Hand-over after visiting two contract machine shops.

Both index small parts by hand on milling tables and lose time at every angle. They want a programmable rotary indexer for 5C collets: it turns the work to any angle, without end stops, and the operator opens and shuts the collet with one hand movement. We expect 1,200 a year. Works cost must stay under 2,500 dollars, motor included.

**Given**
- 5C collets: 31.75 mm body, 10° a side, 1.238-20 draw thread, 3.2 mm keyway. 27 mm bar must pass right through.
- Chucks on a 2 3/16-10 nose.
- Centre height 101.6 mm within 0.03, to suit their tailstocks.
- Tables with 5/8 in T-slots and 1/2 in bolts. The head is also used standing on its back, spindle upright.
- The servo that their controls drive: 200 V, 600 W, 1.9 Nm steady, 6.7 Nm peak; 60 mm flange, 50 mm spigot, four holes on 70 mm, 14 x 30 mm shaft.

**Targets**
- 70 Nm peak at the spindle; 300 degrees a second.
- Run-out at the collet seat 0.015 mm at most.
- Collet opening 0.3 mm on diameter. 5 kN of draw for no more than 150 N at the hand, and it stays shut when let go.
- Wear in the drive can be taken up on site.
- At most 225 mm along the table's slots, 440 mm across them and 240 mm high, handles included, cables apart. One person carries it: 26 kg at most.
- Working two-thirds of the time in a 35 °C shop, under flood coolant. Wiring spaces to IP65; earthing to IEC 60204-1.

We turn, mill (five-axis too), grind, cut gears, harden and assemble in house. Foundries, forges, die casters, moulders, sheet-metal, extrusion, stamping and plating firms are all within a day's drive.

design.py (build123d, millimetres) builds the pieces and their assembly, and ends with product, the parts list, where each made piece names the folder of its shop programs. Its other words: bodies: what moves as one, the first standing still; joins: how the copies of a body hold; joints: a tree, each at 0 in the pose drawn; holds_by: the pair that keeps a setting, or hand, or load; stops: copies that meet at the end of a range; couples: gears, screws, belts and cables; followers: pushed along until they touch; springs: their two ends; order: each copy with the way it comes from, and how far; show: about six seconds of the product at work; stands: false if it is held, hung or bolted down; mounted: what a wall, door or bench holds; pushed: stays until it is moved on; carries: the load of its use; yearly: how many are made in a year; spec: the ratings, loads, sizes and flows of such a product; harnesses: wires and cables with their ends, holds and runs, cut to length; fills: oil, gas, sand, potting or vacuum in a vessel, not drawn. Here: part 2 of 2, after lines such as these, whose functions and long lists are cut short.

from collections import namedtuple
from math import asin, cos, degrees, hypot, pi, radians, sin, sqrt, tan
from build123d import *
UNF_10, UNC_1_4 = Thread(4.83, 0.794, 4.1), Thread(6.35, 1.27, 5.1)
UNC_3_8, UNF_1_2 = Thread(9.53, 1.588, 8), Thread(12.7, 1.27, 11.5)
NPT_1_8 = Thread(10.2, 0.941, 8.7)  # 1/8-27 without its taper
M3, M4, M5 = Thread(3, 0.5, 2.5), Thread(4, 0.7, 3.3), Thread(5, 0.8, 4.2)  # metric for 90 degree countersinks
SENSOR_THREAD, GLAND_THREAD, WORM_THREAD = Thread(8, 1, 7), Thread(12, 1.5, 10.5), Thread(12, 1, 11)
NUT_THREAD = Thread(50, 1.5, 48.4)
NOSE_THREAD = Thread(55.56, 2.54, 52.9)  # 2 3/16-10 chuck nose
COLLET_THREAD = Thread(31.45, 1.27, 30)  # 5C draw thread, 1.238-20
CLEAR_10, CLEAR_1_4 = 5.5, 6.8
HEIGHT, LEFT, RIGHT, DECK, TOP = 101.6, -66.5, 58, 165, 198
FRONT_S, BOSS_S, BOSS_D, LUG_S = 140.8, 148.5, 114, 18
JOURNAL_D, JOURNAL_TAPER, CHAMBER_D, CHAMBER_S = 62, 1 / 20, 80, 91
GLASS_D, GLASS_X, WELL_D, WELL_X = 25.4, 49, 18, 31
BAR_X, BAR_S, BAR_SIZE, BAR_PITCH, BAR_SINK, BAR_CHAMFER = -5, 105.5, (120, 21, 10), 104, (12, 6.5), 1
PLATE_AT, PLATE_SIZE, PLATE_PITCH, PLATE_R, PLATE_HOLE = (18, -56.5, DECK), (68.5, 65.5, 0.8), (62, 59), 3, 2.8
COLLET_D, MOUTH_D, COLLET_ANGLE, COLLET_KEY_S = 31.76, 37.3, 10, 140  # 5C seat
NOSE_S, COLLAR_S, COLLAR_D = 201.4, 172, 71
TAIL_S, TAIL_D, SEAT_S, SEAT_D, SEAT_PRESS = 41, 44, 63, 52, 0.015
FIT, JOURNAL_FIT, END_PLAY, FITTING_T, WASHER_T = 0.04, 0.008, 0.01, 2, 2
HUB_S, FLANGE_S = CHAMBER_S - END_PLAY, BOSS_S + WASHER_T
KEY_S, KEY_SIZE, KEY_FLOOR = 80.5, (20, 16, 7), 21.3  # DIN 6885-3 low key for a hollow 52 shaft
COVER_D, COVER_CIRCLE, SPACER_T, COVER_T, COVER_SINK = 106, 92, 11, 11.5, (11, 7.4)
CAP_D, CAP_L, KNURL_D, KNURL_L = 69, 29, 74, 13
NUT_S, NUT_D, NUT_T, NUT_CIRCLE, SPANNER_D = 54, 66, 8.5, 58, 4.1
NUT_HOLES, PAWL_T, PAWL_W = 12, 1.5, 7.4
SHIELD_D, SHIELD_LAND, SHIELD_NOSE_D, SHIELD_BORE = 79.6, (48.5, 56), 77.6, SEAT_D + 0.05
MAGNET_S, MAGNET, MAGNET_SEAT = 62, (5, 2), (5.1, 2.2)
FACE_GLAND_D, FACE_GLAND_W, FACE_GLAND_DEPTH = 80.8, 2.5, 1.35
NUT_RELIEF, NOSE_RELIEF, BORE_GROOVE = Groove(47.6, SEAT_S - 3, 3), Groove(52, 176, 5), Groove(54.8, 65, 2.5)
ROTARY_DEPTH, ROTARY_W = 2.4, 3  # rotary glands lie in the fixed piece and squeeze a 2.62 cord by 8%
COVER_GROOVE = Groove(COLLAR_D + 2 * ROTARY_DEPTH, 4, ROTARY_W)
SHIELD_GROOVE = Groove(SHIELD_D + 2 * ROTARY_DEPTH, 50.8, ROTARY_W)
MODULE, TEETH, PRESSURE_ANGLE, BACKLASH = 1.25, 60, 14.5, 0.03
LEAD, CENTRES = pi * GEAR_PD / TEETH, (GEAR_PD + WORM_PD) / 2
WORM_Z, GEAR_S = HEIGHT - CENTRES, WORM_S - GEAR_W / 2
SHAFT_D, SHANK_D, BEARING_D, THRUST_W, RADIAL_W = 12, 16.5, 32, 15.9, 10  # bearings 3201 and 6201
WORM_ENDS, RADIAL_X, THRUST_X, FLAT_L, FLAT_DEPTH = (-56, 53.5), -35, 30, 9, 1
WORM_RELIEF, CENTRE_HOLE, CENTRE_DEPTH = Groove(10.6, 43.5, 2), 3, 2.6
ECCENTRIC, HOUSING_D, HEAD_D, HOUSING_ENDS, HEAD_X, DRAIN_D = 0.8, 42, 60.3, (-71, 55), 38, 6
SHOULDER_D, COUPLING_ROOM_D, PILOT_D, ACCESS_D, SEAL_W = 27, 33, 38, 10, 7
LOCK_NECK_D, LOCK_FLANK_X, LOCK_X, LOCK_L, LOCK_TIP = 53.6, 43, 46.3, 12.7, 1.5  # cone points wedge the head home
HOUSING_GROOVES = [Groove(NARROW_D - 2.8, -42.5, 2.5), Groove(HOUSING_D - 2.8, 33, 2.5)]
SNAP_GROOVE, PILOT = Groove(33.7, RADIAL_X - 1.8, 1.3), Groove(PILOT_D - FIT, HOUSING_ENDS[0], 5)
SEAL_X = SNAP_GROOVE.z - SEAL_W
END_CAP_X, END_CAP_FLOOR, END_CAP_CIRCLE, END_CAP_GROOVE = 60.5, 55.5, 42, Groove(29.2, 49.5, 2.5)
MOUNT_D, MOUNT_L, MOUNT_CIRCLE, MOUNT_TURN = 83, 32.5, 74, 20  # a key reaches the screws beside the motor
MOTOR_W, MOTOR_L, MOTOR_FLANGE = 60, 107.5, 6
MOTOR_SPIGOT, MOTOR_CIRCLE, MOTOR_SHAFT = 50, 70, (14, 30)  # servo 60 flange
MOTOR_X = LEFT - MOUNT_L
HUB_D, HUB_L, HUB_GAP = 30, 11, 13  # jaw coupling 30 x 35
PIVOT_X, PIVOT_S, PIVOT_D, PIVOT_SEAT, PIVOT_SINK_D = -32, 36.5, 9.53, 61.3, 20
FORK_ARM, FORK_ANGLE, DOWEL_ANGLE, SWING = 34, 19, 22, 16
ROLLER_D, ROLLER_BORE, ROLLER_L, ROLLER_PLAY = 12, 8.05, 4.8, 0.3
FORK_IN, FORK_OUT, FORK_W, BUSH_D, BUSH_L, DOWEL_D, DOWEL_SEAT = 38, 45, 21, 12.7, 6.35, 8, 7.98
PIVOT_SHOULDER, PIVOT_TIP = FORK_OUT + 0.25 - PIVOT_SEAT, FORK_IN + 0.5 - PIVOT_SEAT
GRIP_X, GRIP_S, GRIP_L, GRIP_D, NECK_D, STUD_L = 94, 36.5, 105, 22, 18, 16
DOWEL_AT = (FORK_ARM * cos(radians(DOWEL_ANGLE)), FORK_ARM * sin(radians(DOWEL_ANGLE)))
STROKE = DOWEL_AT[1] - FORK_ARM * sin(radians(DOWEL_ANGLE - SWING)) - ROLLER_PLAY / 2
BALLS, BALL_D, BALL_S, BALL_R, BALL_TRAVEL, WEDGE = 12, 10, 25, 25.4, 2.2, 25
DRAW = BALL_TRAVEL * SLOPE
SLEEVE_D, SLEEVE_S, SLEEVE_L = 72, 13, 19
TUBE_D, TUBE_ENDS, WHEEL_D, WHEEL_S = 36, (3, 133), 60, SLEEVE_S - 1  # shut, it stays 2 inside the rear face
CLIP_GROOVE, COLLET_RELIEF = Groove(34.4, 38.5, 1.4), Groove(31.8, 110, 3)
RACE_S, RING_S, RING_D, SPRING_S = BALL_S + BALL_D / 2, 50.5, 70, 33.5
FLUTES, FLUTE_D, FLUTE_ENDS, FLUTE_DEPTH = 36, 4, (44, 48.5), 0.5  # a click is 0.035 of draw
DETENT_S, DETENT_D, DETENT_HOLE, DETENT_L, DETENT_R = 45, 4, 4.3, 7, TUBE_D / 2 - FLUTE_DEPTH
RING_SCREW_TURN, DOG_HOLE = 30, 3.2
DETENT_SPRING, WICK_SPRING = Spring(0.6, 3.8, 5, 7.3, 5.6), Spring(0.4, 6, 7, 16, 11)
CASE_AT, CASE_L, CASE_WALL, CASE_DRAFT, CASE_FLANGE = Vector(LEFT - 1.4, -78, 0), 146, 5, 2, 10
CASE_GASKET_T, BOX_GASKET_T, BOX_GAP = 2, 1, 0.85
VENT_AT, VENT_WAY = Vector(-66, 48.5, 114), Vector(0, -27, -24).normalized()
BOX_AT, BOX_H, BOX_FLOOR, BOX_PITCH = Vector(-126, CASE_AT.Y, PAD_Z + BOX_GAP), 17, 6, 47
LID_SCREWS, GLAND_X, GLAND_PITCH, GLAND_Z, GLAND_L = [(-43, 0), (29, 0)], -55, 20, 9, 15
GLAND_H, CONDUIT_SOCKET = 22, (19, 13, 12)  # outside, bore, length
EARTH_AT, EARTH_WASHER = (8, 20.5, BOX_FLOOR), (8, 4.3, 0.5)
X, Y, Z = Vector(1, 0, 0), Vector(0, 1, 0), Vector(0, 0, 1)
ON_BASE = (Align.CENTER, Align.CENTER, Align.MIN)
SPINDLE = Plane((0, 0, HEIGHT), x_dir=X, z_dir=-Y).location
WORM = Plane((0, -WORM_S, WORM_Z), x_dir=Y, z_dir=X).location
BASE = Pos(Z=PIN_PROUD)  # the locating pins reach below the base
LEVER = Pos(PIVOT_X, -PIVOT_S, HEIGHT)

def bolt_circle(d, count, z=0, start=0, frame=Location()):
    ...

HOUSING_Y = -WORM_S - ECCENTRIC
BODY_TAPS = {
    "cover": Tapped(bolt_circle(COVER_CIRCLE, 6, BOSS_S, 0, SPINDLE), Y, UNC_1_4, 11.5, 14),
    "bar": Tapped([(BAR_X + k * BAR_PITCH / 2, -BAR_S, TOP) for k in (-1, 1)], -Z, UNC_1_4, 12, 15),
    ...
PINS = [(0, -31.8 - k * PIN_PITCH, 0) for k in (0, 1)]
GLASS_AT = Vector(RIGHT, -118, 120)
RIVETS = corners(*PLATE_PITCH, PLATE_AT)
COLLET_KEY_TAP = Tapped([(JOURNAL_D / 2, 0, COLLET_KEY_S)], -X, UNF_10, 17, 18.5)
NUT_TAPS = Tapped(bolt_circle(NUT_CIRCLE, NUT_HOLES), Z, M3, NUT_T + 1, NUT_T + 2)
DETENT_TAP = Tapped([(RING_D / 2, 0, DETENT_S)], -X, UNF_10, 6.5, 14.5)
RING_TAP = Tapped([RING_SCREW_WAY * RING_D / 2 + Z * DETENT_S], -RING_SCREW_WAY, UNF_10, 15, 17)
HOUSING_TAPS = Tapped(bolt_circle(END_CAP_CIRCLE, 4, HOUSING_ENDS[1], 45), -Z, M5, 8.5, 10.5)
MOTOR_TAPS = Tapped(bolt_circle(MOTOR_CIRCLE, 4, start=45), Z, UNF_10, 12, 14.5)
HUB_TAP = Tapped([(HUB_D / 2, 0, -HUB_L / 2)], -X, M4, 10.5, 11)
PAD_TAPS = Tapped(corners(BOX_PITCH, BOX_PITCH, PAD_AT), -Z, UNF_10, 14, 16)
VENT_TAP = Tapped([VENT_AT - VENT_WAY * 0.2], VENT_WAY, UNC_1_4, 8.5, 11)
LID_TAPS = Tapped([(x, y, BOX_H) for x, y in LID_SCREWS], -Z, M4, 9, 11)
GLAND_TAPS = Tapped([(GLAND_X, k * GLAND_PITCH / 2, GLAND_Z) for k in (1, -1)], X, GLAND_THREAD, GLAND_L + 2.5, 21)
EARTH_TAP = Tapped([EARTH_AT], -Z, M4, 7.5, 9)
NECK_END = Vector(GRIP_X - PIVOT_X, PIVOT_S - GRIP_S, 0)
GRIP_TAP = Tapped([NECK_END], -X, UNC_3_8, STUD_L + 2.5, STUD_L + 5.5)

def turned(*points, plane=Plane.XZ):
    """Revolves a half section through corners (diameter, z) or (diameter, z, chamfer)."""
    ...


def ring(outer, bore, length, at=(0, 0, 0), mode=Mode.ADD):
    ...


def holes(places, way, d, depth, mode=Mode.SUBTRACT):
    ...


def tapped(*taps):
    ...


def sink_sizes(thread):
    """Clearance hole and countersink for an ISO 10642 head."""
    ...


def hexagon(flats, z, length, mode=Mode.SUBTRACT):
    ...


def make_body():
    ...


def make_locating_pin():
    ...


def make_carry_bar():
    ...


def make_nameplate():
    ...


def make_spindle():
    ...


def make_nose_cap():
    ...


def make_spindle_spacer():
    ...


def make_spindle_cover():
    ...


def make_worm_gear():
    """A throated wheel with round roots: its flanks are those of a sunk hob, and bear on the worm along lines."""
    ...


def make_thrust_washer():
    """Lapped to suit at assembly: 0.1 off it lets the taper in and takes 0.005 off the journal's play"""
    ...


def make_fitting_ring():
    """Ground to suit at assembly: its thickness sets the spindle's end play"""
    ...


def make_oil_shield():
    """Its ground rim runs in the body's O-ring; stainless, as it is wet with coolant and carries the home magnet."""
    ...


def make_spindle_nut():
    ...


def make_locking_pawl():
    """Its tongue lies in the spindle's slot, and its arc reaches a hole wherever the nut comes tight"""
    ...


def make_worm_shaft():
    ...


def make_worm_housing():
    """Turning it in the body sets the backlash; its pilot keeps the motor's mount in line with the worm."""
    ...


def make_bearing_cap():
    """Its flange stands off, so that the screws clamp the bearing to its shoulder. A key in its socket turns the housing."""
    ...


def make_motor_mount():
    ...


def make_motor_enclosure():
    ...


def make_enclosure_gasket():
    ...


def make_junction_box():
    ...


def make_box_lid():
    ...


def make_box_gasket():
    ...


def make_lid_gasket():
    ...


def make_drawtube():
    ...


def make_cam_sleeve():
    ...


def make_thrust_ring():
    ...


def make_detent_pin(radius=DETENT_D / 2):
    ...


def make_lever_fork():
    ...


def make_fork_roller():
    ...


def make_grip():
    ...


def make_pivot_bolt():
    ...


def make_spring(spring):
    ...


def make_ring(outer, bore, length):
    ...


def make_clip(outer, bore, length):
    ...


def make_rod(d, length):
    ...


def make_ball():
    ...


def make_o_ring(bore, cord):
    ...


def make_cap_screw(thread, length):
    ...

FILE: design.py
def make_flat_screw(thread, length):
    head, flats = sink_sizes(thread)[1], {M4: 2.5, M5: 3}[thread]
    with BuildPart() as screw:
        turned((0, -length), (thread.d, -length, 0.4), (thread.d, (thread.d - head) / 2), (head, 0), (0, 0))
        hexagon(flats, 0, -thread.d / 2)
    return screw.part


def make_button_screw():
    with BuildPart() as screw:
        turned((0, -6), (M3.d, -6, 0.35), (M3.d, 0), (5.7, 0), (5.7, 1.65), (0, 1.65))
        fillet(screw.edges().sort_by(Axis.Z)[-1], 1.4)
        hexagon(2, 1.65, -1.1)
    return screw.part


def make_set_screw(thread, length, dog=0, point=0.4):
    with BuildPart() as screw:
        turned((0, -length), (thread.d, -length, point), (thread.d, 0, 0.3), (0, 0))
        hexagon({M4: 2, UNF_10: 2.38, UNC_1_4: 3.18, NPT_1_8: 4.76}[thread], 0, -min(length / 2, 4))
        if dog:
            turned((0, -length - dog), (3.05, -length - dog), (3.05, -length), (0, -length))
    return screw.part


def make_breather(thread, length, bore):
    """A membrane under the socket passes air, and keeps oil in and coolant out."""
    with BuildPart() as breather:
        add(make_set_screw(thread, length))
        holes([(0, 0, -length)], Z, bore, length / 2 - 0.5)
    return breather.part


def make_nut(thread, flats, length):
    with BuildPart() as nut:
        hexagon(flats, 0, length, Mode.ADD)
        Hole(thread.d / 2)
    return nut.part


def make_drive_screw():
    """The fluted shank has its mean diameter"""
    with BuildPart() as screw:
        turned((0, -6.35), (2.3, -6.35, 0.4), (2.3, 0), (4.2, 0), (4.2, 1.7), (0, 1.7))
        fillet(screw.edges().sort_by(Axis.Z)[-1], 1.6)
    return screw.part


def make_key():
    with BuildPart() as key:
        with BuildSketch(Plane.YZ):
            Rectangle(*KEY_SIZE[:2], rotation=90)
        extrude(amount=KEY_SIZE[2])
    return key.part


def make_gland(conduit=False):
    with BuildPart() as gland:
        turned((0, -GLAND_L), (12, -GLAND_L), (12, 5.5), (16.7, 5.5), (16.7, GLAND_H, 1), (0, GLAND_H))
        hexagon(15, 0, 3.5, Mode.ADD)
        Hole(3.4)
        if conduit:
            ring(*CONDUIT_SOCKET, (0, 0, GLAND_H - 1))
    return gland.part


def jaws(count):
    with BuildSketch() as sectors:
        with PolarLocations(0, count):
            Polygon((7, -3), (HUB_D, -13), (HUB_D, 13), (7, 3), align=None)
        Circle(HUB_D / 2, mode=Mode.INTERSECT)
    return sectors.sketch


def make_hub(bore):
    with BuildPart() as hub:
        ring(HUB_D, bore, -HUB_L)
        extrude(jaws(2), HUB_GAP - 1.5)
        tapped(HUB_TAP)
    return hub.part


def make_spider():
    with BuildPart() as spider:
        ring(HUB_D - 0.5, 10, HUB_GAP)
        extrude(jaws(4), HUB_GAP, mode=Mode.SUBTRACT)
    return spider.part


MOTOR_OUTLETS = [(0, MOTOR_W / 2 + 5, -22), (0, MOTOR_W / 2 + 5, -93)]  # power, encoder


def make_motor():
    with BuildPart() as motor:
        with BuildSketch():
            RectangleRounded(MOTOR_W, MOTOR_W, 4)
        extrude(amount=-MOTOR_L)
        holes(bolt_circle(MOTOR_CIRCLE + 6, 4, -MOTOR_FLANGE, 45), -Z, 16, MOTOR_L)
        holes(bolt_circle(MOTOR_CIRCLE, 4, start=45), -Z, CLEAR_10, MOTOR_FLANGE)
        Cylinder(MOTOR_SPIGOT / 2, 3, align=ON_BASE)
        with Locations(MOTOR_OUTLETS):
            Box(18, 5, 16, align=(Align.CENTER, Align.MAX, Align.CENTER))
        holes([(0, 0, 3)], -Z, MOTOR_SHAFT[0] + 0.06, 43)
    return motor.part


def make_motor_shaft():
    d, length = MOTOR_SHAFT
    with BuildPart() as shaft:
        turned((0, -40), (d, -40), (d, length, 0.5), (0, length))
        with Locations((d - FLAT_DEPTH, 0, length - 20)):
            Box(d, d, 20, align=ON_BASE, mode=Mode.SUBTRACT)
    return shaft.part


O_RINGS = {"Face O-ring": (79, 1.78), "Cover O-ring": (72.69, 2.62), "Shield O-ring": (82.22, 2.62),
           "Spindle O-ring": (51.5, 1.8), "Housing O-ring": (38.7, 1.8), "Leading O-ring": (37.5, 1.8), "Cap O-ring": (28.3, 1.78)}
CAP_SCREWS = {"Cover screw": (UNC_1_4, 25.4), "Bar screw": (UNC_1_4, 12.7), "Mount screw": (UNF_10, 44.45),
              "Motor screw": (UNF_10, 15.875), "Enclosure screw": (UNF_10, 22.225), "Box screw": (UNF_10, 44.45)}
SET_SCREWS = {"Key lock screw": (UNF_10, 4.76), "Detent plug": (UNF_10, 4.76)}
PLUG_L, WICK_L, SENSOR_L, SENSOR_X = 8, 16.7, 40, -CHAMBER_D / 2
BREATHER_BORE, VENT_L, VENT_BORE = 4, 5, 2.5


def on_spindle(station, radius=0, angle=0):
    return SPINDLE * Rot(Z=angle) * Pos(radius, 0, station)


def radial(station, radius, angle=0):
    return on_spindle(station, radius, angle) * Rot(Y=90)


def on_worm(x, angle=0):
    return WORM * Pos(Z=x) * Rot(Z=angle)


def middle(groove):
    return groove.z + groove.width / 2


def over(tap, rise, frame=Location()):
    """The places of screws whose origins stand this far out of tapped holes."""
    return [frame * Plane(Vector(place) - tap.way * rise, z_dir=-tap.way).location for place in tap.places]


if __name__ == "__main__":
    seal = {name: make_o_ring(*size) for name, size in O_RINGS.items()}
    screw = {name: make_cap_screw(*size) for name, size in CAP_SCREWS.items()}
    screw |= {name: make_set_screw(*size) for name, size in SET_SCREWS.items()}
    # The rotary rings are larger than their shafts, and their grooves press them in
    for name, shaft in ("Cover O-ring", COLLAR_D), ("Shield O-ring", SHIELD_D):
        seal[name] = make_o_ring(shaft + ROTARY_DEPTH - O_RINGS[name][1], O_RINGS[name][1])
    dog_screw, lock_point = make_set_screw(UNF_10, 7.2, dog=2.3), (UNC_1_4.d - LOCK_TIP) / 2
    plug, hub_screw, pivot_bolt = make_set_screw(NPT_1_8, PLUG_L), make_set_screw(M4, 8), make_pivot_bolt()
    cover_grip, case_grip = SPACER_T + COVER_T - COVER_SINK[1], LEFT - CASE_AT.X + CASE_FLANGE
    lid = Pos(BOX_AT + Z * (2 * BOX_H + BOX_GAP))
    worm_hub = on_worm(WORM_ENDS[0], -90) * Rot(X=180)
    motor_hub = on_worm(WORM_ENDS[0] - HUB_GAP)
    glass = Pos(GLASS_X, GLASS_AT.Y, GLASS_AT.Z) * Rot(Y=90)
    wick = over(BODY_TAPS["wick"], -0.5 - PLUG_L - WICK_SPRING.fitted_length - WICK_L)[0]
    arms = [LEVER, LEVER * Rot(Z=2 * DOWEL_ANGLE) * Rot(X=180)]
    lock_top = (HEAD_D - 0.3 + LOCK_TIP) / 2 + LOCK_FLANK_X - LOCK_X + LOCK_L
    locks = [Pos(LOCK_X, HOUSING_Y, WORM_Z) * Rot(X=angle) * Pos(Z=lock_top) for angle in (-90, 90)]
    assembly = Compound(children=[
        Location() * make_body(),  # Body-1
        *[Pos(place) * make_locating_pin() for place in PINS],  # Locating pin
        Pos(BAR_X, -BAR_S, TOP) * make_carry_bar(),  # Carry bar-1
        *[place * screw["Bar screw"] for place in over(BODY_TAPS["bar"], BAR_SIZE[2] - BAR_SINK[1])],  # Bar screw
        Pos(PLATE_AT) * make_nameplate(),  # Nameplate-1
        *[Pos(place + Z * PLATE_SIZE[2]) * make_drive_screw() for place in RIVETS],  # Drive screw
        glass * make_ring(GLASS_D + 0.08, 19, 7),  # Sight glass rim-1
        glass * Pos(Z=2) * make_rod(19, 3),  # Sight glass-1
        over(BODY_TAPS["fill"], 2)[0] * make_breather(NPT_1_8, PLUG_L, BREATHER_BORE),  # Breather plug-1
        over(BODY_TAPS["drain"], -1)[0] * plug,  # Magnetic plug-1
        over(BODY_TAPS["key access"], 1)[0] * plug,  # Pipe plug-1
        over(BODY_TAPS["wick"], -0.5)[0] * plug,  # Pipe plug-2
        wick * make_rod(6.35, WICK_L),  # Wick-1
        wick * Pos(Z=WICK_L) * make_spring(WICK_SPRING),  # Wick spring-1

        SPINDLE * make_spindle(),  # Spindle-1
        radial(COLLET_KEY_S, 24) * dog_screw,  # Collet key-1
        radial(COLLET_KEY_S, 24 + 4.76) * screw["Key lock screw"],  # Key lock screw-1
        on_spindle(COLLAR_S) * make_nose_cap(),  # Nose cap-1
        on_spindle(BOSS_S) * make_spindle_spacer(),  # Spindle spacer-1
        on_spindle(BOSS_S + SPACER_T) * make_spindle_cover(),  # Spindle cover-1
        *[on_spindle(BOSS_S + z - FACE_GLAND_DEPTH / 2) * seal["Face O-ring"] for z in (0, SPACER_T)],  # Face O-ring
        on_spindle(BOSS_S + SPACER_T + middle(COVER_GROOVE)) * seal["Cover O-ring"],  # Cover O-ring-1
        *[place * make_ring(10, 6.5, 1) for place in over(BODY_TAPS["cover"], cover_grip)],  # Copper washer
        *[place * screw["Cover screw"] for place in over(BODY_TAPS["cover"], cover_grip + 1)],  # Cover screw
        on_spindle(BOSS_S) * make_thrust_washer(),  # Thrust washer-1
        on_spindle(HUB_S) * make_fitting_ring(),  # Fitting ring-1
        on_spindle(KEY_S, KEY_FLOOR) * make_key(),  # Gear key-1
        on_spindle(GEAR_S) * make_worm_gear(),  # Worm gear-1
        SPINDLE * make_oil_shield(),  # Oil shield-1
        on_spindle(middle(SHIELD_GROOVE)) * seal["Shield O-ring"],  # Shield O-ring-1
        on_spindle(middle(BORE_GROOVE)) * seal["Spindle O-ring"],  # Spindle O-ring-1
        radial(MAGNET_S, SHIELD_NOSE_D / 2 - MAGNET_SEAT[1], 180) * make_rod(*MAGNET),  # Home magnet-1
        on_spindle(NUT_S) * make_spindle_nut(),  # Spindle nut-1
        on_spindle(NUT_S - PAWL_T) * make_locking_pawl(),  # Locking pawl-1
        over(NUT_TAPS, PAWL_T, on_spindle(NUT_S))[0] * make_button_screw(),  # Pawl screw-1
        radial(MAGNET_S, -SENSOR_X, 180) * make_rod(SENSOR_THREAD.d, SENSOR_L),  # Home switch-1
        over(BODY_TAPS["sensor"], 0)[0] * make_nut(SENSOR_THREAD, 13, 4),  # Switch nut-1

        on_worm(0, 90) * make_worm_shaft(),  # Worm shaft-1
        WORM * make_worm_housing(),  # Worm housing-1
        on_worm(middle(HOUSING_GROOVES[0])) * Pos(X=-ECCENTRIC) * seal["Leading O-ring"],  # Leading O-ring-1
        on_worm(middle(HOUSING_GROOVES[1])) * Pos(X=-ECCENTRIC) * seal["Housing O-ring"],  # Housing O-ring-1
        *[place * make_set_screw(UNC_1_4, LOCK_L, point=lock_point) for place in locks],  # Housing screw
        on_worm(SNAP_GROOVE.z) * make_clip(SNAP_GROOVE.d, 27.5, 1.2),  # Snap ring-1
        on_worm(THRUST_X) * make_ring(18.4, SHAFT_D, THRUST_W),  # Thrust bearing inner-1
        on_worm(THRUST_X) * make_ring(BEARING_D, 18.5, THRUST_W),  # Thrust bearing outer-1
        on_worm(RADIAL_X) * make_ring(18.4, SHAFT_D, RADIAL_W),  # Radial bearing inner-1
        on_worm(RADIAL_X) * make_ring(BEARING_D, 18.5, RADIAL_W),  # Radial bearing outer-1
        on_worm(THRUST_X + THRUST_W) * make_nut(WORM_THREAD, 17, 6),  # Worm nut-1
        on_worm(SEAL_X) * make_ring(BEARING_D + 0.1, SHAFT_D - 0.2, SEAL_W),  # Shaft seal-1
        WORM * make_bearing_cap(),  # Bearing cap-1
        on_worm(middle(END_CAP_GROOVE)) * seal["Cap O-ring"],  # Cap O-ring-1
        *[place * make_flat_screw(M5, 12) for place in over(HOUSING_TAPS, END_CAP_X - HOUSING_ENDS[1], WORM)],  # Cap screw
        worm_hub * make_hub(SHAFT_D),  # Worm hub-1
        worm_hub * Pos(SHAFT_D / 2 - FLAT_DEPTH + 8, 0, -HUB_L / 2) * Rot(Y=90) * hub_screw,  # Hub screw-1
        motor_hub * make_spider(),  # Spider-1
        motor_hub * make_hub(MOTOR_SHAFT[0]),  # Motor hub-1
        motor_hub * Pos(MOTOR_SHAFT[0] / 2 - FLAT_DEPTH + 8, 0, -HUB_L / 2) * Rot(Y=90) * hub_screw,  # Hub screw-2
        on_worm(MOTOR_X) * make_motor_mount(),  # Motor mount-1
        *[place * screw["Mount screw"] for place in over(BODY_TAPS["mount"], MOUNT_L)],  # Mount screw
        on_worm(MOTOR_X) * make_motor(),  # Servo motor-1
        on_worm(MOTOR_X) * make_motor_shaft(),  # Motor shaft-1
        *[place * screw["Motor screw"] for place in over(MOTOR_TAPS, MOTOR_FLANGE, on_worm(MOTOR_X))],  # Motor screw

        Plane.YZ.location * Pos(CASE_AT.Y, 0, (LEFT + CASE_AT.X - CASE_GASKET_T) / 2) * make_enclosure_gasket(),  # Enclosure gasket-1
        Pos(CASE_AT) * make_motor_enclosure(),  # Motor enclosure-1
        *[place * make_ring(9.5, 5.1, 0.6) for place in over(BODY_TAPS["enclosure"], case_grip)],  # Enclosure washer
        *[place * screw["Enclosure screw"] for place in over(BODY_TAPS["enclosure"], case_grip + 0.6)],  # Enclosure screw
        over(VENT_TAP, 0.5, Pos(CASE_AT))[0] * make_breather(UNC_1_4, VENT_L, VENT_BORE),  # Membrane vent-1
        over(BODY_TAPS["coupling access"], -1)[0] * make_set_screw(UNC_1_4, VENT_L),  # Vent plug-1
        Pos(BOX_AT - Z * (BOX_GAP + BOX_GASKET_T) / 2) * make_box_gasket(),  # Box gasket-1
        lid * Pos(Z=-BOX_H - (BOX_GAP + BOX_GASKET_T) / 2) * make_lid_gasket(),  # Lid gasket-1
        Pos(BOX_AT) * make_junction_box(),  # Junction box-1
        over(GLAND_TAPS, 0, Pos(BOX_AT))[0] * make_gland(conduit=True),  # Conduit gland-1
        over(GLAND_TAPS, 0, Pos(BOX_AT))[1] * make_gland(),  # Cable gland-1
        over(EARTH_TAP, 0, Pos(BOX_AT))[0] * make_ring(*EARTH_WASHER),  # Earth lock washer-1
        over(EARTH_TAP, EARTH_WASHER[2] + 0.8, Pos(BOX_AT))[0] * make_cap_screw(M4, 6),  # Earth screw-1
        lid * make_box_lid(),  # Box lid-1
        *[lid * Pos(*place) * make_flat_screw(M4, 25) for place in LID_SCREWS],  # Lid screw
        *[lid * place * make_ring(12.7, 5.2, 1.2) for place in GridLocations(BOX_PITCH, BOX_PITCH, 2, 2)],  # Box washer
        *[lid * place * Pos(Z=1.2) * screw["Box screw"] for place in GridLocations(BOX_PITCH, BOX_PITCH, 2, 2)],  # Box screw

        SPINDLE * make_drawtube(),  # Drawtube-1
        SPINDLE * make_cam_sleeve(),  # Cam sleeve-1
        SPINDLE * make_thrust_ring(),  # Thrust ring-1
        radial(DETENT_S, (TAIL_D - FIT) / 2 + 7.2, RING_SCREW_TURN) * dog_screw,  # Ring screw-1
        *[on_spindle(BALL_S, BALL_R, 360 * k / BALLS) * make_ball() for k in range(BALLS)],  # Ball
        on_spindle(SPRING_S) * make_ring(42, 37, CLIP_GROOVE.z - SPRING_S),  # Wave spring-1
        on_spindle(CLIP_GROOVE.z) * make_clip(41.5, CLIP_GROOVE.d, 1.27),  # Retaining ring-1
        radial(DETENT_S, DETENT_R) * make_detent_pin(),  # Detent pin-1
        radial(DETENT_S, DETENT_R + DETENT_L) * make_spring(DETENT_SPRING),  # Detent spring-1
        radial(DETENT_S, DETENT_R + DETENT_L + DETENT_SPRING.fitted_length + 4.76) * screw["Detent plug"],  # Detent plug-1
        LEVER * make_lever_fork(),  # Lever fork-1
        LEVER * Pos(NECK_END) * Rot(Y=90) * make_grip(),  # Grip-1
        *[arm * Pos(Z=FORK_OUT - BUSH_L) * make_ring(BUSH_D + 0.06, PIVOT_D, BUSH_L) for arm in arms],  # Bushing
        *[arm * Pos(*DOWEL_AT, FORK_OUT - 12) * make_rod(DOWEL_D, 12) for arm in arms],  # Fork pin
        *[arm * Pos(*DOWEL_AT, FORK_IN - 0.4 - ROLLER_L) * make_fork_roller() for arm in arms],  # Fork roller
        *[arm * Pos(Z=PIVOT_SEAT) * pivot_bolt for arm in arms],  # Pivot bolt
    ])
    assembly.move(BASE)


def thread(size, start, end, male=True):
    return {"male": male, "d": size.d, "pitch": size.pitch, "from": (0, 0, start), "to": (0, 0, end)}


def taps(*groups):
    return [{"male": False, "d": t.thread.d, "pitch": t.thread.pitch, "from": p, "to": Vector(p) + t.way * t.length}
            for t in groups for p in t.places]


def made(material, finish, *threads):
    return {"material": material, "finish": finish, "threads": list(threads)}


def bought(name, finish="steel", *threads, **more):
    return {"bought": name, "finish": finish, "material": "steel", "threads": list(threads), **more}


def copies(name, count):
    return [f"{name}-{k + 1}" for k in range(count)]


def put(names, way=None, travel=40, **more):
    step = {"put": [names] if isinstance(names, str) else names, **more}
    return step if way is None else {**step, "from": way, "travel": travel}


def group(name, *steps):
    return {"group": name, "steps": list(steps)}


def at(station, radius=0, angle=0):
    return (BASE * on_spindle(station, radius, angle)).position


BLACK, GREY, CASE_STEEL, BAR_STEEL = "blackened steel", "#b4b8b8 paint", "case-hardening steel 20MnCr5", "free-cutting steel 11SMnPb30"
INCH = {UNF_10: "10-32", UNC_1_4: "1/4-20"}
MADE = {
    "Body": made("cast iron", GREY, *taps(*BODY_TAPS.values())),
    "Locating pin": made("tool steel O1", "steel"),
    "Carry bar": made("aluminium 6061-T6", "black anodised aluminium"),
    "Nameplate": made("stainless steel 304", "stainless steel"),
    "Spindle": made("nitriding steel 31CrMoV9", "steel", thread(NUT_THREAD, RING_S, SEAT_S),
                    thread(NOSE_THREAD, COLLAR_S, NOSE_S), *taps(COLLET_KEY_TAP)),
    "Nose cap": made(BAR_STEEL, BLACK, thread(NOSE_THREAD, 0, CAP_L, False)),
    "Spindle spacer": made(BAR_STEEL, BLACK),
    "Spindle cover": made(BAR_STEEL, BLACK),
    "Worm gear": made("bronze CuAl10", "bronze"),
    "Fitting ring": made("steel C45", "steel"),
    "Thrust washer": made("bronze CuSn12", "bronze"),
    "Oil shield": made("stainless steel 303", "stainless steel"),
    "Spindle nut": made("steel C45", BLACK, thread(NUT_THREAD, 0, NUT_T, False), *taps(NUT_TAPS)),
    "Locking pawl": made("mild steel S235", BLACK),
    "Worm shaft": made("nitriding steel 31CrMoV9", "steel",  # nitrided and polished, for want of a thread grinder
                       thread(WORM_THREAD, WORM_RELIEF.z, WORM_ENDS[1])),
    "Worm housing": made(BAR_STEEL, "steel", *taps(HOUSING_TAPS)),
    "Bearing cap": made(BAR_STEEL, BLACK),
    "Motor mount": made("aluminium 6061-T6", "aluminium", *taps(MOTOR_TAPS)),
    "Motor enclosure": made("aluminium A356", "#d2d2ce paint", *taps(PAD_TAPS, VENT_TAP)),
    "Enclosure gasket": made("foam", "black foam"),
    "Junction box": made("aluminium A356", "black paint", *taps(LID_TAPS, GLAND_TAPS, EARTH_TAP)),
    "Box lid": made("aluminium A356", "black paint"),
    "Box gasket": made("rubber NBR", "black rubber"),
    "Lid gasket": made("rubber NBR", "black rubber"),
    "Drawtube": made(CASE_STEEL, "steel", thread(COLLET_THREAD, COLLET_RELIEF.z, TUBE_ENDS[1], False)),
    "Cam sleeve": made(CASE_STEEL, "steel"),
    "Thrust ring": made(CASE_STEEL, "steel", *taps(DETENT_TAP, RING_TAP)),
    "Detent pin": made("tool steel O1", "steel"),
    "Detent spring": made("spring steel", "steel"),
    "Wick spring": made("spring steel", "steel"),
    "Lever fork": made("ductile iron", "black paint", *taps(GRIP_TAP)),
    "Fork roller": made("tool steel O1", "steel"),
    "Grip": made(BAR_STEEL, "nickel steel", thread(UNC_3_8, -STUD_L, 0)),
    "Pivot bolt": made("alloy steel 42CrMo4", BLACK, thread(UNF_1_2, PIVOT_SHOULDER, 0)),
}
SERVO = "AC servo motor 200 V 600 W 1.9 Nm (6.7 Nm peak) with encoder, 60 flange"
COUPLING, THRUST_BEARING = "curved jaw coupling 30 x 35, bores 14 and 12", "double-row angular contact ball bearing 3201"
SIGHT_GLASS = "press-in oil sight glass 1 in"
BOUGHT = {
    **{name: {"bought": f"ORING {bore}x{cord}", "material": "rubber NBR"} for name, (bore, cord) in O_RINGS.items()},
    **{name: bought(f"socket head cap screw {INCH[size]} x {length / 25.4:g} in", "steel", thread(size, 0, -length))
       for name, (size, length) in CAP_SCREWS.items()},
    **{name: bought(f"socket set screw {INCH[size]} x {length / 25.4:.3g} in", BLACK, thread(size, 0, -length))
       for name, (size, length) in SET_SCREWS.items()},
    **{name: bought("dog-point socket set screw 10-32 x 0.375 in", BLACK, thread(UNF_10, 0, -7.2))
       for name in ("Collet key", "Ring screw")},
    "Housing screw": bought("cone-point socket set screw 1/4-20 x 0.5 in, nylon patch", BLACK, thread(UNC_1_4, 0, -LOCK_L)),
    "Breather plug": bought("socket breather plug 1/8-27 NPT with membrane", "steel", thread(NPT_1_8, 0, -PLUG_L)),
    "Magnetic plug": bought("magnetic socket pipe plug 1/8-27 NPT", "steel", thread(NPT_1_8, 0, -PLUG_L)),
    "Pipe plug": bought("socket pipe plug 1/8-27 NPT", "steel", thread(NPT_1_8, 0, -PLUG_L)),
    "Vent plug": bought("sintered breather plug 1/4-20", "brass", thread(UNC_1_4, 0, -VENT_L), material="brass"),
    "Membrane vent": bought("socket breather plug 1/4-20 with oil-repellent membrane, IP67", "brass",
                            thread(UNC_1_4, 0, -VENT_L), material="brass"),
    "Drive screw": bought("drive screw No. 2 x 1/4 in, knurled shank"),
    "Pawl screw": {"bought": "ISO7380 M3x6"}, "Cap screw": {"bought": "ISO10642 M5x12", "finish": BLACK},
    "Lid screw": {"bought": "ISO10642 M4x25", "finish": BLACK}, "Earth screw": {"bought": "ISO4762 M4x6"},
    "Earth lock washer": bought("serrated lock washer DIN 6798 A 4.3", material="spring steel"),
    "Hub screw": {"bought": "ISO4026 M4x8"}, "Fork pin": bought("hardened dowel pin ISO 8734 8x12"),
    "Ball": {"bought": "BALL 10"}, "Home magnet": {"bought": "MAGNET 5x2"},
    "Copper washer": bought("copper sealing washer 1/4 in", "copper", material="copper"),
    "Box washer": bought("bonded sealing washer No. 10, steel and NBR"),
    "Enclosure washer": bought("toothed lock washer No. 10", material="spring steel"),  # earths it through the coat
    "Gear key": bought("parallel key DIN 6885-3 B 16x7x20"),
    "Sight glass rim": bought(SIGHT_GLASS), "Sight glass": bought(SIGHT_GLASS, "clear", material="glass"),
    "Wick": bought("felt wick 1/4 in", "white felt", material="felt"),
    "Home switch": bought("Hall proximity switch M8x1 5 V", "steel", thread(SENSOR_THREAD, 0, SENSOR_L), grams=15),
    "Switch nut": {"bought": "ISO4035 M8x1"},
    "Radial bearing inner": {"bought": "BEARING 6201"}, "Radial bearing outer": {"bought": "BEARING 6201"},
    "Thrust bearing inner": bought(THRUST_BEARING), "Thrust bearing outer": bought(THRUST_BEARING),
    "Snap ring": bought("internal circlip DIN 472 32x1.2", BLACK, material="spring steel", flexible=True),
    "Retaining ring": bought("external spiral retaining ring for a 36 shaft", material="spring steel", flexible=True),
    "Worm nut": bought("all-metal thin lock nut M12x1", "steel", thread(WORM_THREAD, 0, 6, False)),
    "Shaft seal": bought("radial shaft seal 12x32x7", "black rubber", material="rubber FKM"),
    "Worm hub": bought(COUPLING, "aluminium", *taps(HUB_TAP), material="aluminium"),
    "Motor hub": bought(COUPLING, "aluminium", *taps(HUB_TAP), material="aluminium"),
    "Spider": bought(COUPLING, "red rubber", material="rubber PU"),
    "Servo motor": bought(SERVO, "black paint", grams=1400), "Motor shaft": bought(SERVO),
    # Each gland's contact spring bonds its cable's screen to the earthed box
    **{name: bought(f"EMC cable gland M12x1.5 for 3.5 to 7 mm, long thread with seal{more}", "blackened brass",
                    thread(GLAND_THREAD, 0, -GLAND_L), material="brass")
       for name, more in (("Cable gland", ""), ("Conduit gland", " and conduit socket"))},
    "Wave spring": bought("multi-turn wave spring 42x37, free length 9, 10 N/mm", material="spring steel"),
    "Bushing": bought("bronze sleeve bearing 3/8 x 1/2 x 1/4 in", "bronze", material="bronze"),
}
BALL_WAYS = {f"ball {k + 1}": (at(0) - at(0, 1, 360 * k / BALLS), f"Ball-{k + 1}") for k in range(BALLS)}
THRUST, RADIAL = ([f"{name} bearing {side}-1" for side in ("inner", "outer")] for name in ("Thrust", "Radial"))

# Wiring: the leads of motor and home switch plug into the two cables inside the junction box
PHASES = [("U", "red", 4.2), ("V", "white", 4.2), ("W", "blue", 4.2)]
ENCODER = [("+5V", "red", 0.2), ("0V", "black", 0.2), ("DATA+", "green", 0.02), ("DATA-", "yellow", 0.02)]
HOME = [("HOME+", "brown", 0.02), ("HOME-", "blue", 0.02), ("HOME", "white", 0.02)]

def in_box(x, y, z):
    return BASE.position + BOX_AT + (x, y, z)


def inline(kind, side, out, mates):
    return {"by": kind, "at": in_box(-11, side * 8, 12.5), "out": out, "row": Y, "mates": mates, "fitted_in_place": True}


def motor_lead(outlet):
    return {"on": "Servo motor-1", "by": "lead", "at": (BASE * on_worm(MOTOR_X) * Pos(outlet)).position, "out": Z, "row": Y}


def wires(nets, start, end, size, skip=0):
    return [[net, f"{start}.{k}", f"{end}.{k + skip}", f"{size} {colour}", amps] for k, (net, colour, amps) in enumerate(nets, 1)]


def cable(name, gland, side, kind, cover, nets, ends, runs, cores, **mouth):
    """The last stretch of 4.3 m from the control, which holds the fuse and the overload guard"""
    y = side * GLAND_PITCH / 2
    return {"name": name, "after": "Earth screw-1",
            "ends": {"control": {"by": "open", "at": (-330, CASE_AT.Y + y, 20), "out": Z},
                     "strip": {"by": "strip", "at": in_box(GLAND_X + 19, y, GLAND_Z), "along": X}, **ends},
            "holds": {"gland": {"by": gland, "at": in_box(GLAND_X - 14, y, GLAND_Z), "along": X},
                      "mouth": {**mouth, "at": in_box(GLAND_X - 26, y, GLAND_Z), "along": X}},
            "runs": [{"via": ["control", 205, "mouth"], **cover}, ["mouth", 12, "gland", 33, "strip"], *runs],
            "cables": [{"kind": kind, "d": 6.9, "from": "control", "to": "strip",
                        "cores": [[net, str(k), str(k), *core] for k, (net, *core) in enumerate(nets, 1)]}],
            "wires": cores}


HARNESSES = [
    {"name": "Motor leads", "after": "Junction box-1",
     "ends": {"motor": motor_lead(MOTOR_OUTLETS[0]), "plug": inline("Micro-Fit 2x2", 1, X, "Power cable.plug")},
     "runs": [{"via": ["motor", 190, in_box(-15, 28, -36), in_box(-48, 22, -32), in_box(-20, 9, -24), in_box(4, 6, -5), "plug"],
               "cover": "twisted"}],
     "wires": wires(PHASES + [("PE", "green-yellow", 0)], "motor", "plug", "AWG20 600 V")},
    {"name": "Feedback leads", "after": "Junction box-1",
     "ends": {"encoder": motor_lead(MOTOR_OUTLETS[1]), "plug": inline("Micro-Fit 2x4", -1, X, "Signal cable.plug"),
              "home": {"on": "Home switch-1", "by": "lead", "at": at(MAGNET_S, SENSOR_X - SENSOR_L), "out": -X, "row": Y}},
     "runs": [{"via": ["encoder", 150, in_box(-50, -25, -30), in_box(-20, -10, -24), in_box(-1, -6, -5), "plug"], "cover": "twisted"},
              ["home", 230, in_box(20, -15, -40), in_box(-30, -38, -44), in_box(-10, -30, -26), in_box(6, -5, -5), "plug"]],
     "wires": wires(ENCODER, "encoder", "plug", "AWG26") + wires(HOME, "home", "plug", "AWG26", len(ENCODER))},
    cable("Power cable", "Conduit gland-1", 1, "4x0.75 screened PUR cable 600 V", {"cover": "conduit 10"}, PHASES + [("PE", "green-yellow", 0)],
          {"plug": inline("Micro-Fit 2x2", 1, -X, "Motor leads.plug"),
           "earth": {"on": "Earth screw-1", "by": "ring M4", "at": in_box(*EARTH_AT) + Z * EARTH_WASHER[2], "out": -X, "row": Z}},
          [["strip", 18, "plug"], ["strip", 37, "earth"]],
          wires(PHASES, "strip", "plug", "0.75 mm2") + [["PE", "strip.4", "earth.1", "0.75 mm2 green-yellow"],
                                                        ["PE", "earth.1", "plug.4", "0.75 mm2 green-yellow"]], by="Conduit gland-1"),
    cable("Signal cable", "Cable gland-1", -1, "8x0.25 screened PUR cable", {"cover": "sleeve"}, ENCODER + HOME,
          {"plug": inline("Micro-Fit 2x4", -1, -X, "Feedback leads.plug")}, [["strip", 18, "plug"]],
          wires(ENCODER + HOME, "strip", "plug", "0.25 mm2")),
]

product = {
    "name": "Programmable 5C rotary indexer",
    "yearly": 1200,
    "pieces": {name: {"folder": name.lower().replace(" ", "_"), **piece} for name, piece in MADE.items()} | BOUGHT,
    "bodies": {
        "frame": ["Body-1"],
        "worm": ["Worm shaft-1", THRUST[0], RADIAL[0], "Worm nut-1", "Worm hub-1", "Spider-1", "Motor hub-1",
                 *copies("Hub screw", 2), "Motor shaft-1"],
        "spindle": ["Spindle-1", "Collet key-1", "Key lock screw-1", "Nose cap-1", "Fitting ring-1", "Gear key-1", "Worm gear-1",
                    "Thrust washer-1", "Oil shield-1", "Spindle O-ring-1", "Home magnet-1", "Spindle nut-1", "Ring screw-1",
                    "Locking pawl-1", "Pawl screw-1", "Thrust ring-1", "Wave spring-1", "Detent spring-1", "Detent plug-1"],
        "lever": ["Lever fork-1", "Grip-1", *copies("Bushing", 2), *copies("Fork pin", 2)],
        "upper roller": ["Fork roller-1"], "lower roller": ["Fork roller-2"],
        "sleeve": ["Cam sleeve-1"],
        **{name: [ball] for name, (way, ball) in BALL_WAYS.items()},
        "drawtube": ["Drawtube-1", "Retaining ring-1"],
        "detent": ["Detent pin-1"],
    },
    "joins": [
        *[[pin, "Body-1", "press"] for pin in copies("Locating pin", 2) + copies("Drive screw", 4) + ["Sight glass rim-1"]],
        *[[pin, "Lever fork-1", "press"] for pin in copies("Bushing", 2) + copies("Fork pin", 2)],
        [RADIAL[0], "Worm shaft-1", "press"], [THRUST[0], "Worm shaft-1", "press"], ["Worm gear-1", "Spindle-1", "press"],
        ["Shaft seal-1", "Worm housing-1", "press"], ["Home magnet-1", "Oil shield-1", "glue"],
        # Anaerobic compound locks these threads, and seals those of switch, collet key and vent against oil and coolant
        *[[screw, seat, "glue"] for screw, seat in (
            ("Home switch-1", "Body-1"), ("Key lock screw-1", "Spindle-1"), ("Detent plug-1", "Thrust ring-1"),
            ("Hub screw-1", "Worm hub-1"), ("Hub screw-2", "Motor hub-1"), ("Pawl screw-1", "Spindle nut-1"),
            ("Ring screw-1", "Thrust ring-1"), ("Grip-1", "Lever fork-1"), ("Membrane vent-1", "Motor enclosure-1"))],
    ],
    "joints": [
        {"name": "motor", "type": "hinge", "on": "frame", "moves": "worm", "at": (BASE * WORM).position, "axis": X},
        {"name": "index", "type": "hinge", "on": "frame", "moves": "spindle", "at": at(120), "axis": -Y},
        {"name": "lever", "type": "hinge", "on": "frame", "moves": "lever", "at": (BASE * LEVER).position, "axis": -Z,
         "range": [0, SWING]},
        *[{"name": name, "type": "hinge", "on": "lever", "moves": name, "at": (BASE * LEVER * Pos(*DOWEL_AT, z)).position, "axis": Z}
          for name, z in (("upper roller", SLEEVE_D / 2), ("lower roller", -SLEEVE_D / 2))],
        {"name": "cam", "type": "slide", "on": "spindle", "moves": "sleeve", "at": at(BALL_S), "axis": -Y,
         "range": [0, STROKE], "holds_by": ["Ball-1", "Cam sleeve-1"]},
        *[{"name": name, "type": "slide", "on": "spindle", "moves": name, "at": at(BALL_S) - way * BALL_R, "axis": way,
           "range": [0, BALL_TRAVEL]} for name, (way, ball) in BALL_WAYS.items()],
        # With no collet in, a hand can pull the tube 3 back against its spring; the range is the cam's
        {"name": "draw", "type": "turn-slide", "on": "spindle", "moves": "drawtube", "at": at(90), "axis": Y,
         "range": [0, DRAW], "holds_by": ["Detent pin-1", "Drawtube-1"]},
        {"name": "detent", "type": "slide", "on": "spindle", "moves": "detent", "at": at(DETENT_S, 20), "axis": X,
         "range": [0, FLUTE_DEPTH]},
    ],
    "stops": [{"joint": "lever", "at": 0, "between": ["Lever fork-1", "Body-1"]},
              {"joint": "lever", "at": SWING, "between": ["Cam sleeve-1", "Thrust ring-1"]}],
    "couples": [{"follows": "index", "drive": "motor", "ratio": -1 / TEETH, "between": ["Worm gear-1", "Worm shaft-1"]}],
    "followers": [
        {"joint": "cam", "between": ["Cam sleeve-1", "Fork roller-1"], "pushed": True},
        *[{"joint": name, "between": [ball, "Cam sleeve-1"], "toward": -1} for name, (way, ball) in BALL_WAYS.items()],
        {"joint": "draw.slide", "between": ["Drawtube-1", "Ball-1"], "toward": -1},
        {"joint": "detent", "between": ["Detent pin-1", "Drawtube-1"], "toward": -1},
    ],
    "springs": [
        {"copy": "Wave spring-1", "from": ["spindle", at(SPRING_S)], "to": ["drawtube", at(CLIP_GROOVE.z)]},
        {"copy": "Detent spring-1", "from": ["detent", at(DETENT_S, DETENT_R + DETENT_L)],
         "to": ["spindle", at(DETENT_S, DETENT_R + DETENT_L + DETENT_SPRING.fitted_length)]},
    ],
    "order": [
        put("Body-1"),
        put(copies("Locating pin", 2) + ["Magnetic plug-1"], -Z),
        put(["Sight glass rim-1", "Sight glass-1"], X),
        group("housing", put("Worm housing-1"), put("Housing O-ring-1", -X, 120), put("Leading O-ring-1", -X)),
        put("@housing", X, 150),
        group("spindle", put("Spindle-1"), put("Collet key-1", X), put("Key lock screw-1", X), put("Thrust washer-1", Y, 120),
              put("Fitting ring-1", Y, 60), put("Gear key-1", X)),
        put("@spindle", -Y, 120),
        put("Worm gear-1", Y, 100), put("Shield O-ring-1", Y, 70),
        group("shield", put("Oil shield-1"), put("Home magnet-1", -X), put("Spindle O-ring-1", -Y)),
        put("@shield", Y, 80), put("Spindle nut-1", Y, 70), put("Locking pawl-1", Y, 60), put("Pawl screw-1", Y, 70),
        # The worm is screwed into the wheel's throat, and its far end is then built up from the motor side
        group("worm", put("Worm shaft-1"), put(THRUST, X), put("Worm nut-1", X)),
        put("@worm", path=[X * 8 * LEAD, X * 90], lead=LEAD, at=(BASE * WORM).position),
        put(RADIAL, -X, 55), put("Snap ring-1", -X, 45), put("Shaft seal-1", -X),
        put("Worm hub-1", -X), put("Hub screw-1", -Z, 70), put("Vent plug-1", -Z), put("Spider-1", -X),
        group("cap", put("Bearing cap-1"), put("Cap O-ring-1", -X)),
        put("@cap", X), put(copies("Cap screw", 4), X),
        put("Housing screw-1", Y, 60), put("Housing screw-2", -Y, 50),
        put("Face O-ring-1", -Y, 60), put("Spindle spacer-1", -Y, 60), put("Face O-ring-2", -Y, 60),
        group("cover", put("Spindle cover-1"), put("Cover O-ring-1", -Y)),
        put("@cover", -Y, 60), put(copies("Copper washer", 6), -Y), put(copies("Cover screw", 6), -Y, 70),
        put("Wick-1", -X, 50), put("Wick spring-1", -X), put("Pipe plug-2", -X),
        put("Home switch-1", -X), put("Switch nut-1", -X),
        put("Motor mount-1", -X), put(copies("Mount screw", 4), -X, 60),
        group("motor", put(["Servo motor-1", "Motor shaft-1"]), put("Motor hub-1", X), put("Hub screw-2", Y)),
        put("@motor", -X, 60), put(copies("Motor screw", 4), -X, 120),
        put("Enclosure gasket-1", -X, 150), put("Motor enclosure-1", -X, 150),
        put(copies("Enclosure washer", 4), -X, 170), put(copies("Enclosure screw", 4), -X, 170), put("Membrane vent-1", -VENT_WAY),
        put("Box gasket-1", Z), put("Junction box-1", Z), put("Conduit gland-1", -X), put("Cable gland-1", -X),
        put("Earth lock washer-1", Z), put("Earth screw-1", Z),
        put("Lid gasket-1", Z), put("Box lid-1", Z), put(copies("Lid screw", 2), Z),
        put(copies("Box washer", 4), Z), put(copies("Box screw", 4), Z, 60),
        group("closer", put("Drawtube-1"), put("Cam sleeve-1", -Y, 130), put(copies("Ball", BALLS), -Y, 130),
              put("Thrust ring-1", -Y, 120), put("Wave spring-1", -Y, 120), put("Retaining ring-1", -Y, 120)),
        put("@closer", Y, 140), put("Ring screw-1", at(0, 1, RING_SCREW_TURN) - at(0), 50),
        put("Detent pin-1", X, 50), put("Detent spring-1", X, 50), put("Detent plug-1", X, 50),
        group("lever", put("Lever fork-1"), put(["Bushing-1", "Fork pin-1"], Z), put(["Bushing-2", "Fork pin-2"], -Z),
              put("Fork roller-1", path=[-Z * 10, Y * 40]), put("Fork roller-2", path=[Z * 10, Y * 40]), put("Grip-1", X)),
        put("@lever", path=[X * 25, Y * 70]),
        put("Pivot bolt-1", Z), put("Pivot bolt-2", -Z, 80),
        put(["Breather plug-1", "Pipe plug-1", "Nameplate-1"], Z), put(copies("Drive screw", 4), Z),
        put("Carry bar-1", Z), put(copies("Bar screw", 2), Z), put("Nose cap-1", -Y),
    ],
    "harnesses": HARNESSES,
    "show": [{"move": {"lever": SWING}, "seconds": 1},
             {"move": {"motor": 90 * TEETH}, "seconds": 2}, {"move": {"motor": 180 * TEETH}, "seconds": 2},
             {"move": {"lever": 0}, "seconds": 1}],
    "stands": False,
    "mounted": ["Body-1"],
    "fills": [{"in": "Body-1", "of": "synthetic gear oil 220", "litres": 0.06}],
    "carries": [{"on": ["Spindle-1"], "newtons": 90}],
    "spec": {
        "size": [413, 202, 217], "grams": 23000, "volts": 200, "watts": 600,
        "mates": [["Spindle-1", "5C spindle"], ["Motor mount-1", "servo 60 input"]],
        # Both torques are peak ratings
        "work": [{"drive": "motor", "by": "motor", "out": "index", "travel": 360 / TEETH, "newtons": 81000, "rated": 6700},
                 {"drive": "lever", "by": "arm", "out": "draw.slide", "travel": 1, "newtons": 5000}],
        "loads": [{"joint": "index", "newton_metres": 81}, {"joint": "lever", "newtons": 300}],
    },
}
